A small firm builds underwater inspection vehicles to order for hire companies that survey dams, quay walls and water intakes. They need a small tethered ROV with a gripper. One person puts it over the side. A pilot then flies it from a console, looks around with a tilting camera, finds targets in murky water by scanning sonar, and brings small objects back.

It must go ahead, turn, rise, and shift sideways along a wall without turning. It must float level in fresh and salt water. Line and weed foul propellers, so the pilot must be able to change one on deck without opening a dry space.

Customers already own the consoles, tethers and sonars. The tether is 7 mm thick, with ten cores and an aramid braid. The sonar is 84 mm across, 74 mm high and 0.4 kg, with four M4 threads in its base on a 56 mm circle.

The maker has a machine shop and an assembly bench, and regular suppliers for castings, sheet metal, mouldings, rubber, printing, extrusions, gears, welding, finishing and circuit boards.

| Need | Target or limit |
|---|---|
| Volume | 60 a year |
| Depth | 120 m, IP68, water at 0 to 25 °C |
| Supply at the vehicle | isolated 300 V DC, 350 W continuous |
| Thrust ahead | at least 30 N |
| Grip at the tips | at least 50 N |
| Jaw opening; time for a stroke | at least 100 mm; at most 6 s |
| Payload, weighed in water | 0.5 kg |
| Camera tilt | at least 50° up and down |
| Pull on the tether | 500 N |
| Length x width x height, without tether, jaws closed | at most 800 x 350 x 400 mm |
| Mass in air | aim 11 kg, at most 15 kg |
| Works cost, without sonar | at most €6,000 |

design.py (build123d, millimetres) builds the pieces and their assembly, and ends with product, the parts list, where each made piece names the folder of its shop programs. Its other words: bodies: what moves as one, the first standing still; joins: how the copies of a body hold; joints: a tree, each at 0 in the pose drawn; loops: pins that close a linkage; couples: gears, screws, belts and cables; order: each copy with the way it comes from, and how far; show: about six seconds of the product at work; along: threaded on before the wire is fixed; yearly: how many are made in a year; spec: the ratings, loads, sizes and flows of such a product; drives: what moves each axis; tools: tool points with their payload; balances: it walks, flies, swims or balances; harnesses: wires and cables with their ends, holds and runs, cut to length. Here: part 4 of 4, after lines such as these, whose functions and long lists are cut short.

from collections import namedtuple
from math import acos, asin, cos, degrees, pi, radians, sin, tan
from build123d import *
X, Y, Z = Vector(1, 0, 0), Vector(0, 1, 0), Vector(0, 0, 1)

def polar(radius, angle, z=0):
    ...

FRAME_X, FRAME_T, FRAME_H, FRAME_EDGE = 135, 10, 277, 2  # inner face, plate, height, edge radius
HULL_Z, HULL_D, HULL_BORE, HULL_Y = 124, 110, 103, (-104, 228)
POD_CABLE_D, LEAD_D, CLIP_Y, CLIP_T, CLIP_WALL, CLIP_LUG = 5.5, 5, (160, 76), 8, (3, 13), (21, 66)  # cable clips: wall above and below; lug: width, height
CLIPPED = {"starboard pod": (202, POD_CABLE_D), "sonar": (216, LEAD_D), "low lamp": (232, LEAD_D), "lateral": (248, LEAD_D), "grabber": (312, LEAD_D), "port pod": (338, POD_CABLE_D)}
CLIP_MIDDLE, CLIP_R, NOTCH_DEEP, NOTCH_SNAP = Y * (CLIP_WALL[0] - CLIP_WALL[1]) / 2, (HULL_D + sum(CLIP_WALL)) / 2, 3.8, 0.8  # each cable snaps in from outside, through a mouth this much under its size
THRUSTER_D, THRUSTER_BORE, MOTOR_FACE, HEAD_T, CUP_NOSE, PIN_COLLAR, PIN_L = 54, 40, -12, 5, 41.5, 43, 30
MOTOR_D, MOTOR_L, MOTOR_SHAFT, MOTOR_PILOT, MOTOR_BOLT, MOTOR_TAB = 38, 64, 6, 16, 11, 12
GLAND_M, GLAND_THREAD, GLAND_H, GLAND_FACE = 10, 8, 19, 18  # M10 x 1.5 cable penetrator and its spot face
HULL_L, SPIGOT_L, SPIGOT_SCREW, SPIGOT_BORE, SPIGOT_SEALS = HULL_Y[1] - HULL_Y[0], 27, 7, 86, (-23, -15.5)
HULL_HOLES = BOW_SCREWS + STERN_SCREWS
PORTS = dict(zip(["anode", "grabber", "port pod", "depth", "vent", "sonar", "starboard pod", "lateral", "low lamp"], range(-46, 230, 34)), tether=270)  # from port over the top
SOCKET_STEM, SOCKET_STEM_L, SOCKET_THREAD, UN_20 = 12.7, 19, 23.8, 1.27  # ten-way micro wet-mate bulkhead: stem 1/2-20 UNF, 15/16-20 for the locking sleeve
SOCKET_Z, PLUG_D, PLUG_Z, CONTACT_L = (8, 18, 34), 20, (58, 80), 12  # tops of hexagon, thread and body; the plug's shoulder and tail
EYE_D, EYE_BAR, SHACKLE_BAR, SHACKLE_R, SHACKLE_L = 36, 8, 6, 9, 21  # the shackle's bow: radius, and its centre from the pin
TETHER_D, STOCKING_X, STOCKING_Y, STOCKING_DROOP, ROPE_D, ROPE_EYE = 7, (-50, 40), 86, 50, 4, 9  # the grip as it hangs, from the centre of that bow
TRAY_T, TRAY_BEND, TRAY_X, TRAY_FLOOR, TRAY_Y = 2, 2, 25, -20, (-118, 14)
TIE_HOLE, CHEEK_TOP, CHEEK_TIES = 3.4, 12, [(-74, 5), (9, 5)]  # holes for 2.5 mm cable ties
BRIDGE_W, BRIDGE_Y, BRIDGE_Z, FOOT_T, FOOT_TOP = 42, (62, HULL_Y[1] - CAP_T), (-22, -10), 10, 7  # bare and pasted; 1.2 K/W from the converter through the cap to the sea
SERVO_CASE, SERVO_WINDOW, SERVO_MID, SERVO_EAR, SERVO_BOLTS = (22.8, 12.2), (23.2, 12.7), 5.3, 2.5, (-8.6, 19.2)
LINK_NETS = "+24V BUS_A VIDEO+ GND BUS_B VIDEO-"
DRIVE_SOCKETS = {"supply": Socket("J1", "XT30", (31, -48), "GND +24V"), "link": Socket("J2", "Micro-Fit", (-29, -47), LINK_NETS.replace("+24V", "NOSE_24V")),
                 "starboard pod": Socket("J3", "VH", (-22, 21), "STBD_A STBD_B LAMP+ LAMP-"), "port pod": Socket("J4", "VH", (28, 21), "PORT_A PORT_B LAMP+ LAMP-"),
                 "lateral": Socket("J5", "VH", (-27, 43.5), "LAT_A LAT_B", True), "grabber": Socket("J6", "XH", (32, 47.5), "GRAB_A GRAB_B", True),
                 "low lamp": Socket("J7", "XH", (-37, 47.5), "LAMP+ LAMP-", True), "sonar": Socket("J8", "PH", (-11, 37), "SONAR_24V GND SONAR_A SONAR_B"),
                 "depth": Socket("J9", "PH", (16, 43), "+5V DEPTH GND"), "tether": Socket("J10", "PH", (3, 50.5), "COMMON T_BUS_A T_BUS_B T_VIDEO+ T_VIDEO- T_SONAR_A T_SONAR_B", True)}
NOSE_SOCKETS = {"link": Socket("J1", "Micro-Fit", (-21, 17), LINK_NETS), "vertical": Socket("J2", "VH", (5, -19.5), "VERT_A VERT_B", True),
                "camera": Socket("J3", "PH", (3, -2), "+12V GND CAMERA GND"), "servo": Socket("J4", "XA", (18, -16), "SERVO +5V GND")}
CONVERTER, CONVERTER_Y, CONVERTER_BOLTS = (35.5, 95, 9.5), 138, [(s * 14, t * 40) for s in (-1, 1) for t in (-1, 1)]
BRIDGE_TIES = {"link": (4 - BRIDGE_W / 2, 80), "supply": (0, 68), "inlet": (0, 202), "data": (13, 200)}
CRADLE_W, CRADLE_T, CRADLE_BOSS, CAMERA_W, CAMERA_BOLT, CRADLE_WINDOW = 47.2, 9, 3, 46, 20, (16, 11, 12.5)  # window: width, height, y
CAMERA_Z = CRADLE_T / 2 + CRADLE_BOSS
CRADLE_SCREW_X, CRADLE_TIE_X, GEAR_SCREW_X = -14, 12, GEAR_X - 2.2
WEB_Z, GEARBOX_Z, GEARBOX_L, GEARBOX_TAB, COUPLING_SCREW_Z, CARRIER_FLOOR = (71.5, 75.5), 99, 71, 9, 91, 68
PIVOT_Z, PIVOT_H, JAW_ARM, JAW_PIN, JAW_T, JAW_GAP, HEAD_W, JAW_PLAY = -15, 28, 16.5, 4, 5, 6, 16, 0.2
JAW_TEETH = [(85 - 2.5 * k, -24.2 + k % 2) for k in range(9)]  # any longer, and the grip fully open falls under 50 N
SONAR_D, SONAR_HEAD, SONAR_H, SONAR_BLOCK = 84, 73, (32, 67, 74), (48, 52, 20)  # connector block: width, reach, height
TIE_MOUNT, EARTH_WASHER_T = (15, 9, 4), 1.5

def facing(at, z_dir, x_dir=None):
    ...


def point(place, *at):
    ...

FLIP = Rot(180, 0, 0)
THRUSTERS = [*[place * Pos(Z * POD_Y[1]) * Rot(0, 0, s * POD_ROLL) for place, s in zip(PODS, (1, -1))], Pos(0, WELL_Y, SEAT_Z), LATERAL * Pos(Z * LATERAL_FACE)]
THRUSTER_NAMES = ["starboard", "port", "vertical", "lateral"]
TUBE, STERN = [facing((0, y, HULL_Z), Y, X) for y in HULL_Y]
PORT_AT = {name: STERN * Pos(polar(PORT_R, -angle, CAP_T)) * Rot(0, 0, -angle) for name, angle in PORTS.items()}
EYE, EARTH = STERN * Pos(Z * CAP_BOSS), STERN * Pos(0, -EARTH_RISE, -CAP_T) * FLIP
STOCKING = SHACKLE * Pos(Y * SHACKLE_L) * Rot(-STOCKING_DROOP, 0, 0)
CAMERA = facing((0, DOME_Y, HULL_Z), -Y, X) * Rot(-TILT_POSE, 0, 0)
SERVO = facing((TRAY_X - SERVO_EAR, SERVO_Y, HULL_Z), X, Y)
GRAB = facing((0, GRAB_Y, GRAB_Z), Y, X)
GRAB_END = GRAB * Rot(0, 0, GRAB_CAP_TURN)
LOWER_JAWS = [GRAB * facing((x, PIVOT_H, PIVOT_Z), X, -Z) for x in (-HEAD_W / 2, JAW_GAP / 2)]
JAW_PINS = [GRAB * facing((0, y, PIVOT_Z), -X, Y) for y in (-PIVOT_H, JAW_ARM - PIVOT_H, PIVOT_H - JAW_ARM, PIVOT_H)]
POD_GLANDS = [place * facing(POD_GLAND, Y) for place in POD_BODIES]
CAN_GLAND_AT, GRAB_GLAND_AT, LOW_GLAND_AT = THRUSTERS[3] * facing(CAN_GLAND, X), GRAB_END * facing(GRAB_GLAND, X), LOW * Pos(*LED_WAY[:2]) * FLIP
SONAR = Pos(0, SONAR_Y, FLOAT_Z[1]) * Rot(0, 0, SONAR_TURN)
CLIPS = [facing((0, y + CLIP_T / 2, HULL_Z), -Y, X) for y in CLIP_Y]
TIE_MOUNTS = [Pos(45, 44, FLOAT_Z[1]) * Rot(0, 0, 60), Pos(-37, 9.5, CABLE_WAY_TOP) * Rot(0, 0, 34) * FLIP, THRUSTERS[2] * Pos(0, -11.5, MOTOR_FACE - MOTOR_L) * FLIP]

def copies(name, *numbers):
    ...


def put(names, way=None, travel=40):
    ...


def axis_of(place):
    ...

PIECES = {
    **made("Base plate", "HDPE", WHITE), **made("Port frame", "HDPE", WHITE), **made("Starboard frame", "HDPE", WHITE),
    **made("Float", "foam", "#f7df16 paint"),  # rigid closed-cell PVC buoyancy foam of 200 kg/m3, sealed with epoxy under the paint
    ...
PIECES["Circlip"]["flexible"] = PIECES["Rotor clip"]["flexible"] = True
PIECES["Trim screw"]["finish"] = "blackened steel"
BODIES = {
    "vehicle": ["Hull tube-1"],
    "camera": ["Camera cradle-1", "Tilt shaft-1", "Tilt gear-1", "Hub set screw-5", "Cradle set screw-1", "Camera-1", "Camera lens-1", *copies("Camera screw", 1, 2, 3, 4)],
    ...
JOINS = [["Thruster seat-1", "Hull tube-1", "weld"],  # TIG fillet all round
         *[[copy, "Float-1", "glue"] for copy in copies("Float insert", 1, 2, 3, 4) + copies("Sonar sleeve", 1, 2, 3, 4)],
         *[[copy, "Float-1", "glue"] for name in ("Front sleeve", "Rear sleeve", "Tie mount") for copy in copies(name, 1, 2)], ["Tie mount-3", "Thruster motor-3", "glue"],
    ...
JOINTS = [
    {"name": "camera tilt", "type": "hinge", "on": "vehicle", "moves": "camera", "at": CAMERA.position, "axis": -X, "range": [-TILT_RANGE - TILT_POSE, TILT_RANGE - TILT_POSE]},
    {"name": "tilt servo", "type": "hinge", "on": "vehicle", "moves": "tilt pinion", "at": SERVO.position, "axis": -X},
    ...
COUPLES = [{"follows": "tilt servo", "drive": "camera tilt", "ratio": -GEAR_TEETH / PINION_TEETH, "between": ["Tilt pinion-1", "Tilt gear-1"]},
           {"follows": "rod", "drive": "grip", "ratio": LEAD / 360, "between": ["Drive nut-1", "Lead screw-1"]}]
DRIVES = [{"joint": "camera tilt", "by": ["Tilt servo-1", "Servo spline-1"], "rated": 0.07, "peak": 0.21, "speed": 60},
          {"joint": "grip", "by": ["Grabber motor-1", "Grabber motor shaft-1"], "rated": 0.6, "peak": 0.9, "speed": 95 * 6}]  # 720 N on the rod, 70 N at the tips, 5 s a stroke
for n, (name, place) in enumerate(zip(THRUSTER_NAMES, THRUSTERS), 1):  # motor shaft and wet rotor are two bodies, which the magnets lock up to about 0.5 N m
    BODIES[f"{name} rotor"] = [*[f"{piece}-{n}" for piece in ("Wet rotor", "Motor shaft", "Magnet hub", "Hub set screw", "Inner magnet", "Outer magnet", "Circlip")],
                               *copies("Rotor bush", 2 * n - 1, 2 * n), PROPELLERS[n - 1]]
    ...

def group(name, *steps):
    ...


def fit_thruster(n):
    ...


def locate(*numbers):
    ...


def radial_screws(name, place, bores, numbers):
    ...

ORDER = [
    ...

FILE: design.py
    group("nose tray", put("Tray-1"), put("Tray bulkhead-1", -Z, 70), put(copies("Board screw", 9, 10), Z, 90),
          put(copies("Standoff", 1, 2, 3, 4), Z, 90), put(copies("Board screw", 1, 2, 3, 4), -Z, 50),
          put("Tilt bush-1", X, 12), put("Tilt bush-2", -X, 12), {"put": ["Tilt servo-1", "Servo spline-1"], "path": [[-16, 0, 0], [0, 0, 70]]},
          put(copies("Servo screw", 1, 2), -X, 90), put("@camera", -Y), put("Tilt shaft-1", X, 100), put("Cradle set screw-1", CAMERA.y_axis.direction, 60),
          put("Tilt gear-1", X), put("Hub set screw-5", CAMERA.y_axis.direction, 60), put("Tilt pinion-1", X), put("Servo screw-3", X),
          put("Nose board-1", Z, 70), put(copies("Board screw", 5, 6, 7, 8), Z, 70)),
    group("front flange", put("Front flange-1"), put("Hull O-ring-2", Y), put("Hull O-ring-1", Y), put("Dome O-ring-1", -Y),
          put("@nose tray", Y, 130), put(copies("Tray screw", 1, 2, 3), Y, 100)),
    group("float", put("Float-1"), put(copies("Float insert", 1, 2), -X), put(copies("Float insert", 3, 4), X), put(copies("Front sleeve", 1, 2) + copies("Rear sleeve", 1, 2), Z, 70),
          put(copies("Sonar sleeve", 1, 2, 3, 4), Z, 70), put(["Sonar-1", "Tie mount-1"], Z), put("Tie mount-2", -Z, 70), put("Sonar plate-1", -Z), put(copies("Sonar screw", 1, 2, 3, 4), -Z, 90)),
    put("Hull tube-1"), put("Thruster seat-1", Z), put("@pods", -Y, 260), put(copies("Cable clip", 1, 2), Y, 170), put("Hull band-1", -Y, 100), put("Hull band-2", Y, 50),
    *locate(*range(5, 11)), put("Yoke bridge-1", Z), put("Yoke screw-1", -X), put("Yoke screw-2", X),
    put(copies("Pinch screw", 1, 2, 3, 4), Z, 70), put(copies("Clamp screw", 2, 3), X, 140), put(copies("Band screw", 1, 2), X, 140),
    put("Keel-1", -Z), put(copies("Keel screw", 1, 2, 3, 4), -Z),
    put("@electronics", Y, 200), *radial_screws("Hull screw", TUBE, HULL_HOLES, range(5, 11)), *fit_thruster(3),
    put("@front flange", -Y, 120), *radial_screws("Hull screw", TUBE, HULL_HOLES, range(1, 5)), put("Dome-1", -Y, 60), put("Dome bezel-1", -Y, 90),
    put("@base", -Z, 90), put("@float", Z, 70), put(copies("Hanger bar", 1, 2), Z, 120), put(copies("Front hanger screw", 1, 2) + copies("Rear hanger screw", 1, 2), Z, 160),
    put("Starboard frame-1", -X), put(copies("Frame screw", *range(1, 7)), -X), put("Port frame-1", X), put(copies("Frame screw", *range(7, 13)), X),
    put(copies("Trim disc", 1, 2), Z, 120), put(copies("Trim screw", 1, 2), Z, 120), put("Tether plug-1", Y), put("Locking sleeve-1", Y, 80),
    put("Shackle-1", Y), put("Shackle pin-1", Z, 30), {"put": ["Cable grip-1"], "in_place": "threaded"},
]

# ---------------------------------------------------------------- wiring
# Rails
#   300 V DC, 1.3 A   isolated, fused at 2 A in the surface console, whose latching stop button and insulation monitor open both poles; tether, converter
#   earth             its own core of the tether, to its own screw in the rear cap; serrated washers bond the bare bridge, and so the converter's case
#   ground            the return of all rails below; the drive board's aft spacers bond it to the bridge, so a leak from 300 V trips the insulation monitor
#   24 V, 13 A        converter (21 A) to drive board J1; fused branches: nose board 5 A, lamps 1 A, sonar 0.5 A
#   12 V, 0.13 A      nose board, for the camera;  5 V, 1 A on each board, for servo, video, logic and depth sensor;  3.3 V for the nose board's logic
# Drivers and inputs
#   starboard, port and lateral motors   DRV8874, 2.6 A, limited to 3.6 A    drive board J3, J4, J5   pod cables 4 x 0.34, lateral cable 2 x 0.34
#   grabber motor                        DRV8874, 0.5 A, limited to 0.73 A   drive board J6           2 x 0.34
#   vertical motor                       DRV8874, 2.6 A, limited to 3.6 A    nose board J2            two silicone leads
#   tilt servo, camera                   controller, line driver             nose board J4, J3        servo lead, silicone loom
#   three lamps, 0.2 A each              MOSFET dimmer                       drive board J3, J4, J7   pod cables, 2 x 0.34
#   sonar, depth sensor                  own pair of the tether, ADC         drive board J8, J9       4 x 0.14, three leads
#   bus, video, sonar and their common   resistors, clamps and chokes        drive board J10          three pairs and the tenth core, to isolated ports in the console
# The controllers read every bridge's current and fault output. They stop a thruster that stays at its limit for a second, and hold each to 2.6 A rms over ten seconds.
# They stop all motors 0.5 s after the last command. The lead screw locks itself and there is no brake.
# The grabber stops at 0.5 A, on the work or on a buffer; all 0.73 A are there to free it again.
WIRED, NOSE_WIRED = "Spacer screw-4", "Board screw-8"  # bridge and tray are wired in the open, once their boards are screwed down
CORE_COLOURS, JACKET = ["brown", "blue", "red", "black"], 2  # a jacket stands this far out of its penetrator's thread
GRIP_Z, SERVICE_LOOP = (GLAND_H - GLAND_THREAD) / 2, 350  # from cap to clip: it lets the cap out by 180, and the bridge is clear of the hull at 166


def run(start, way, end):
    """A way is a free length, then the points along which the fitter leads it."""
    return [start, way[0], *map(list, way[1:]), end]


def coil(place, radius, heights, sweep):
    """Spare lead, coiled in a chamber from the side opposite its penetrator."""
    return [point(place, polar(radius, 120 + sweep * k / 8, heights[0] + (heights[1] - heights[0]) * k / 8)) for k in range(9)]


def end_at(place, copy, by, **more):
    return {"on": copy, "by": by, "at": place.position, "out": axis_of(place), "row": place.x_axis.direction, **more}


def motor_tabs(n):
    """The leads reach out of the housing's mouth, and are soldered there to the finished cartridge."""
    return end_at(THRUSTERS[n - 1] * facing(Z * (MOTOR_FACE - MOTOR_L - 5), -Z, X), f"Thruster motor-{n}", "solder", pitch=2 * MOTOR_TAB, after=f"Rotor clip-{n}")


def lamp_pads(n, after):
    """The leads stand through the board's holes, and are soldered and trimmed from its face."""
    return {"board": f"LED board-{n}", "ref": "J1", "out": Y, "after": after}


def plug(board, name, **more):
    return {"board": f"{board} board-1", "ref": {"Drive": DRIVE_SOCKETS, "Nose": NOSE_SOCKETS}[board][name].ref, **more}


def outboard_cable(name, size, amps, gland, inside, stern, onward, unit=None, clips=2, **tails):
    """From its plug through the rear cap, in a service loop round the stern and along the hull to its unit. A tail is an end there and the way to it."""
    angle, d = CLIPPED[name]
    cores = [(net, n, CORE_COLOURS[n - 1], amps[(n - 1) // 2]) for n, net in enumerate(DRIVE_SOCKETS[name].nets.split(), 1)]
    ends = {"plug": plug("Drive", name, after=WIRED, fitted_in_place=True, keyed="coloured sleeves"), **{key: end for key, (end, _) in tails.items()}}
    holds = {f"clip {n}": {"by": f"Cable clip-{n}", "at": point(place, CLIP_MIDDLE + polar(CLIP_R - NOTCH_DEEP, angle, CLIP_T / 2)), "along": Y} for n, place in enumerate(CLIPS[:clips], 1)}
    runs = [run("plug", inside, "cap strip"), run("cap", [SERVICE_LOOP, *stern], "clip 1"), *[run("clip 1", [CLIP_Y[0] - CLIP_Y[1] + 0.3], "clip 2")] * (clips - 1), run(f"clip {clips}", onward, "unit")]
    wires = [[net, f"plug.{n}", f"cap strip.{n}", f"{size} mm2 {colour}", load] for net, n, colour, load in cores]
    for key, (copy, place) in {"cap": (gland, PORT_AT[name]), **({"unit": unit} if unit else {})}.items():
        holds[key] = {"by": copy, "at": point(place, Z * GRIP_Z), "along": axis_of(place)}
        ends[f"{key} strip"] = {"by": "strip", "at": point(place, Z * -(GLAND_THREAD + JACKET)), "along": axis_of(place)}
        runs.append(run(key, [GRIP_Z + GLAND_THREAD + JACKET], f"{key} strip"))
    if unit:
        terminals = [f"{key}.{pin}" for key in tails for pin in (1, 2)]
        wires += [[net, f"unit strip.{n}", terminals[n - 1], f"{size} mm2 {colour}", load] for net, n, colour, load in cores]
        runs += [run("unit strip", way, key) for key, (_, way) in tails.items()]
    cable = {"kind": f"{len(cores)}x{size} twisted-pair PUR cable", "d": d, "from": "cap strip", "to": "unit strip" if unit else name,
             "cores": [[net, str(n), str(n), colour, load] for net, n, colour, load in cores]}
    # It is threaded and plugged while cap and bridge lie behind the hull, and snapped into the clips last
    return {"name": f"{name.capitalize()} cable", "after": "@float", "ends": ends, "holds": holds, "runs": runs, "wires": wires, "cables": [cable]}


def pod_cable(n, s):
    return outboard_cable(f"{THRUSTER_NAMES[n - 1]} pod", 0.34, (2.6, 0.2), f"Pod penetrator-{n + 2}", [97, (s * 27, 158, 148)],
                          [(s * 24, 320, 154), (s * 14, 353, 141), (s * 22, 335, 119), (s * 50, 260, 102), (s * 57, 205, 97)], [137, (s * 59, 32, 86), (s * 64, -8, 77)], (f"Pod penetrator-{n}", POD_GLANDS[n - 1]),
                          motor=(motor_tabs(n), [105, (s * 92, -55, 124), (s * 100, -68, 130), (s * 104, -50, 134)]), lamp=(lamp_pads(n, f"Lamp tube-{n}"), [125, (s * 94, -40, 141), (s * 98, -80, 144)]))


def sonar_cable():
    """It rises through the float, where a tie keeps it off the propeller, crosses the well, is tied on deck and plugs into the sonar."""
    cable = outboard_cable("sonar", 0.14, (0.17, 0.02), "Penetrator-7", [87, (-13, 170, 148)], [(-28, 305, 148), (-58, 324, 138), (-74, 324, 114), (-78, 306, 94), (-68, 249, 92), (-53, 205, 85)],
                           [229, (-60, 45, 110), (-60, 42, 152), (-56, 16, 195), (-53, -1, 245)])
    cable["ends"]["sonar"] = end_at(SONAR * facing((SONAR_BLOCK[0] / 2, 42, 12), X, Y), "Sonar-1", "M8 4")  # a pressure-tight plug of that size
    for n, (name, place) in enumerate(zip(("deck", "unit"), TIE_MOUNTS), 1):
        cable["holds"][name] = {"tie": f"Tie mount-{n}", "at": point(place, Z * (TIE_MOUNT[2] + LEAD_D / 2)), "along": place.x_axis.direction}
    cable["runs"] += [run("unit", [93], "deck"), run("deck", [155, (54, 79, 282), (66, 125, 284), (66, 158, 287)], "sonar")]
    return cable


def tie(copy, at, along, **more):
    return {"tie": copy, "at": Vector(at), "along": along, **more}


def cheek_tie(side, n, rise, **more):
    y, z = CHEEK_TIES[n]
    return tie("Tray-1", (side * (TRAY_X - 1.7), y, HULL_Z + z + rise), Y, **more)


def bridge_tie(name, x, z, along):
    return tie("Heat bridge-1", Vector(BRIDGE_TIES[name]) + (x, 0, HULL_Z + z), along, after=WIRED)


def loom(name, start, end, route, size, wires, after=WIRED):
    """A twisted bundle. Its route is ways and the holds between them, in turn."""
    holds = {f"hold {n}": hold for n, hold in enumerate(route[1::2], 1)}
    stops = ["a", *holds, "b"]
    return {"name": name, "after": after, "ends": {"a": start, "b": end}, "holds": holds,
            "runs": [{"via": run(a, way, b), "cover": "twisted"} for a, way, b in zip(stops, route[::2], stops[1:])],
            "wires": [[net, f"a.{n}", f"b.{n}", f"{size} {colour}", amps] for n, (net, colour, amps) in enumerate(wires, 1)]}


CONVERTER_ENDS = [facing((0, CONVERTER_Y + s * CONVERTER[1] / 2, HULL_Z + BRIDGE_Z[0] - CONVERTER[2] / 2), s * Y, X) for s in (1, -1)]
TETHER_CORES = [("+300V", "red", 1.3, "converter.1", 22), ("0V", "black", 1.3, "converter.2", 22), ("PE", "green-yellow", 0, "earth.1", 20),  # net, colour, amps, where its lead ends, AWG
                *[(net, colour, 0.02, f"data.{n}", 26) for n, (net, colour) in enumerate(zip(DRIVE_SOCKETS["tether"].nets.split(), ["pink", "white", "blue", "orange", "brown", "grey", "violet"]), 1)]]
INSIDE_PORT, EITHER_WAY = Pos(Z * -GLAND_THREAD) * FLIP, "wired pin to pin, so either end fits"
HARNESSES = [
    pod_cable(1, -1), pod_cable(2, 1),
    outboard_cable("lateral", 0.34, [2.6], "Penetrator-4", [48], [(-32, 300, 108), (-20, 340, 104), (-14, 355, 88), (-12, 335, 70), (-16, 265, 60), (-21, 205, 62)], [135, (-40, 90, 48)],
                   ("Penetrator-1", CAN_GLAND_AT), clips=1, motor=(motor_tabs(4), [110, *coil(THRUSTERS[3], 8.5, (-96.5, -89), 500)])),
    outboard_cable("grabber", 0.34, [0.5], "Penetrator-5", [51], [(40, 330, 120), (60, 356, 112), (74, 332, 98), (56, 260, 80), (42, 205, 74)], [145, (48, 32, 80), (58, -2, 82), (48, -20, 76)], ("Penetrator-2", GRAB_GLAND_AT),
                   motor=(end_at(GRAB * Pos(Z * (GEARBOX_Z + GEARBOX_L + 6)), "Grabber motor-1", "solder", pitch=2 * GEARBOX_TAB, after="Grabber screw-3"),
                          [65, *coil(GRAB_END, 7.5, (191, 183), 260)])),
    outboard_cable("low lamp", 0.34, [0.2], "Penetrator-6", [62, (-30, 197, 110)], [(-30, 295, 80), (-48, 320, 62), (-70, 329, 59), (-80, 329, 43), (-83, 303, 30), (-75, 261, 43), (-42, 205, 70)],
                   [154, (-70, 32, 72)], ("Penetrator-3", LOW_GLAND_AT), lamp=(lamp_pads(3, "Penetrator-3"), [12])),
    sonar_cable(),
    {"name": "Tether", "after": "Cable grip-1",
     "ends": {"plug": end_at(PORT_AT["tether"] * Pos(Z * PLUG_Z[1]), "Tether plug-1", "mould"), "console": {"by": "open", "at": [-170, 345, 60], "out": [1, 0, 0.15]}},
     "holds": {name: {"by": "Cable grip-1", "at": point(STOCKING, x, STOCKING_Y), "along": X} for name, x in (("tail", STOCKING_X[0] + 5), ("mouth", STOCKING_X[1] - 5))},
     "runs": [run("plug", [325, (10, 350, 85), (42, 405, 76), (90, 426, 70), (124, 388, 62), (82, 348, 58)], "mouth"),
              run("mouth", [STOCKING_X[1] - STOCKING_X[0] - 10], "tail"), run("tail", [126, (-110, 346, 65)], "console")],
     "cables": [{"kind": "10x0.34 twisted-pair tether cable with aramid braid", "d": TETHER_D, "from": "plug", "to": "console",
                 "cores": [[net, str(n), str(n), colour, amps] for n, (net, colour, amps, _, _) in enumerate(TETHER_CORES, 1)]}]},

    {"name": "Tether leads", "after": WIRED,
     "ends": {"socket": end_at(PORT_AT["tether"] * Pos(Z * -SOCKET_STEM_L) * FLIP * Rot(0, 0, 90), "Tether socket-1", "lead", pitch=1.1),
              "converter": end_at(CONVERTER_ENDS[0], "Converter-1", "ferrule", pitch=10), "data": plug("Drive", "tether", fitted_in_place=True),
              "earth": {"on": "Earth screw-1", "by": "ring M4", "at": point(EARTH, Z * EARTH_WASHER_T / 3), "out": X, "row": -Y, "after": "Earth screw-1"}},
     "holds": {"inlet tie": bridge_tie("inlet", 0, BRIDGE_Z[0] - 1.3, Y), "data tie": bridge_tie("data", 0, BRIDGE_Z[1] + 1.5, X)},
     "runs": [run("socket", [22], "inlet tie"), run("inlet tie", [13], "converter"), run("socket", [105, (14, 203, 94), (25, 204, 106), (25, 210, 130)], "earth"),
              {"via": run("socket", [66, (16, 200, 92), (28, 200, 106)], "data tie"), "cover": "twisted"}, {"via": run("data tie", [32], "data"), "cover": "twisted"}],
     "wires": [[net, f"socket.{n}", end, f"AWG{size} PTFE {colour}", amps] for n, (net, colour, amps, end, size) in enumerate(TETHER_CORES, 1)]},
    loom("Supply", plug("Drive", "supply"), end_at(CONVERTER_ENDS[1], "Converter-1", "ferrule", pitch=6),
         [[125, (29, 60, 153), (32, 46, 135), (30, 48, 104), (12, 54, 97)], bridge_tie("supply", 0, BRIDGE_Z[0] - 3, Y), [18]], "AWG16 silicone", [("GND", "black", 13), ("+24V", "red", 13)]),
    loom("Nose link", plug("Drive", "link", after=WIRED, keyed=EITHER_WAY), plug("Nose", "link", keyed=EITHER_WAY),  # its loop rolls along the bilge, and lets either end of the hull out by 180
         [[90, (-29, 60, 150), (-30, 50, 128), (-26, 60, 108)], bridge_tie("link", -5.8, sum(BRIDGE_Z) / 2, Y),
          [325, (-32, 120, 108), (-36, 165, 108), (-31, 180, 97), (-24, 165, 85), (-22, 60, 83), (-28, 18, 98)], tie("Tray-1", (-TRAY_X - TRAY_T - 1.8, TRAY_Y[1] - 2, HULL_Z + 5), Z, after="@front flange"),
          [58, (-25, 0, 153)]], "AWG22 PTFE",
         zip(LINK_NETS.replace("+24V", "NOSE_24V>+24V").split(), ["red", "white", "yellow", "black", "blue", "green"], (3.1, 0.02, 0.02) * 2), after="@electronics"),
    loom("Depth lead", plug("Drive", "depth"), end_at(PORT_AT["depth"] * INSIDE_PORT, "Depth sensor-1", "lead", pitch=1.2),
         [[62, (16, 170, 148)], {"by": "glue", "on": "Rear cap-1", "at": point(STERN, polar(SPIGOT_BORE / 2 - 1, -PORTS["depth"], 4 - SPIGOT_L)), "along": Y}, [23]],
         "AWG26 PTFE", [("+5V", "red", 0.01), ("DEPTH", "white", 0.01), ("GND", "black", 0.01)]),
    loom("Servo lead", plug("Nose", "servo"), end_at(SERVO * facing((SERVO_MID + SERVO_CASE[0] / 2, 0, -13), X, Y), "Tilt servo-1", "lead", pitch=1.2),
         [[40, (18, -54, 141)], cheek_tie(1, 0, 2.4), [30]], "AWG28", [("SERVO", "orange", 0.01), ("+5V", "red", 0.25), ("GND", "brown", 0.25)], NOSE_WIRED),
    loom("Camera loom", plug("Nose", "camera"), end_at(CAMERA * Pos(0, CRADLE_WINDOW[2], CAMERA_Z - 4) * FLIP, "Camera-1", "PicoBlade 4", after="Camera screw-4"),
         [[62, (-4, -44, 143)], cheek_tie(-1, 0, 5), [100, (-21, -115, 130), (-10, -136, 125)], tie("Camera cradle-1", point(CAMERA, CRADLE_TIE_X, 0, -CRADLE_T / 2 - 1.2), X),  # it flexes between the ties
          [48, point(CAMERA, 19, 6, -13), point(CAMERA, 8, 12.5, -16)]], "AWG28 silicone", [("+12V", "red", 0.13), ("GND", "black", 0.13), ("CAMERA", "yellow", 0.02), ("GND", "brown", 0.02)], NOSE_WIRED),
    loom("Vertical motor lead", plug("Nose", "vertical"), motor_tabs(3),  # it goes down the seat and out of the open bow, where it is plugged and tied, on the side away from the compass
         [[40, (13, -86, 130)], cheek_tie(1, 0, 5.4, after="@front flange"), [CHEEK_TIES[1][0] - CHEEK_TIES[0][0] + 1], cheek_tie(1, 1, 5.4, after="@front flange"),
          [190, (32, 28, 128), (36, 22, 104), (26, -20, 88), (14, -38, 84), (6, -18, 84), (18, 14, 96)], tie("Tie mount-3", point(TIE_MOUNTS[2], Z * (TIE_MOUNT[2] + 1.7)), X, after="Rotor clip-3"),
          [55, (-13, 25, 94), (-6, 32, 84)]], "AWG22 silicone", [("VERT_A", "brown", 2.6), ("VERT_B", "blue", 2.6)], after="@cartridge 3"),
]

product = {
    "name": "Small inspection ROV with grabber", "yearly": 60, "balances": True,  # it swims
    "pieces": PIECES, "bodies": BODIES, "joins": JOINS, "joints": JOINTS, "couples": COUPLES, "drives": DRIVES, "order": ORDER, "harnesses": HARNESSES,
    "loops": [{"between": ["rod", jaw], "type": "slot", "at": pin.position, "axis": X, "along": Z} for jaw, pin in (("upper jaw", JAW_PINS[1]), ("lower jaw", JAW_PINS[2]))],
    "tools": [{"on": "Jaw plate-2", "at": point(LOWER_JAWS[0], *JAW_TEETH[0], JAW_T), "payload_kg": 0.5}],
    "show": [{"light": True, "seconds": 0.5}, {"move": {"vertical thruster": 720, "camera tilt": -50}, "seconds": 1.5},
             {"move": {"starboard thruster": 1080, "port thruster": -1080, "vertical thruster": 1080, "lateral thruster": 720, "grip": 2500, "camera tilt": -35}, "seconds": 2},
             {"move": {"starboard thruster": 1440, "port thruster": -1440, "grip": 0}, "seconds": 1.5},
             {"move": {"starboard thruster": 360, "port thruster": -360, "vertical thruster": 0, "camera tilt": 40}, "seconds": 1.5}],
    "spec": {"grams": 11000, "size": [None, 2 * (FRAME_X + FRAME_T), None], "volts": 300, "watts": 350, "ip": 68,  # isolated DC, not mains
             "loads": [{"in": "Hull tube-1", "bar": 12}, {"in": "Dome-1", "bar": 12},  # 120 m of water presses from outside
                       {"on": "Eye bolt-1", "newtons": 500, "way": Y, "at": point(EYE, Z * (EYE_D - EYE_BAR))}],
             "work": [{"drive": "grip", "by": "motor", "out": "upper jaw", "travel": 35, "newtons": 6000, "rated": 600}]},
}
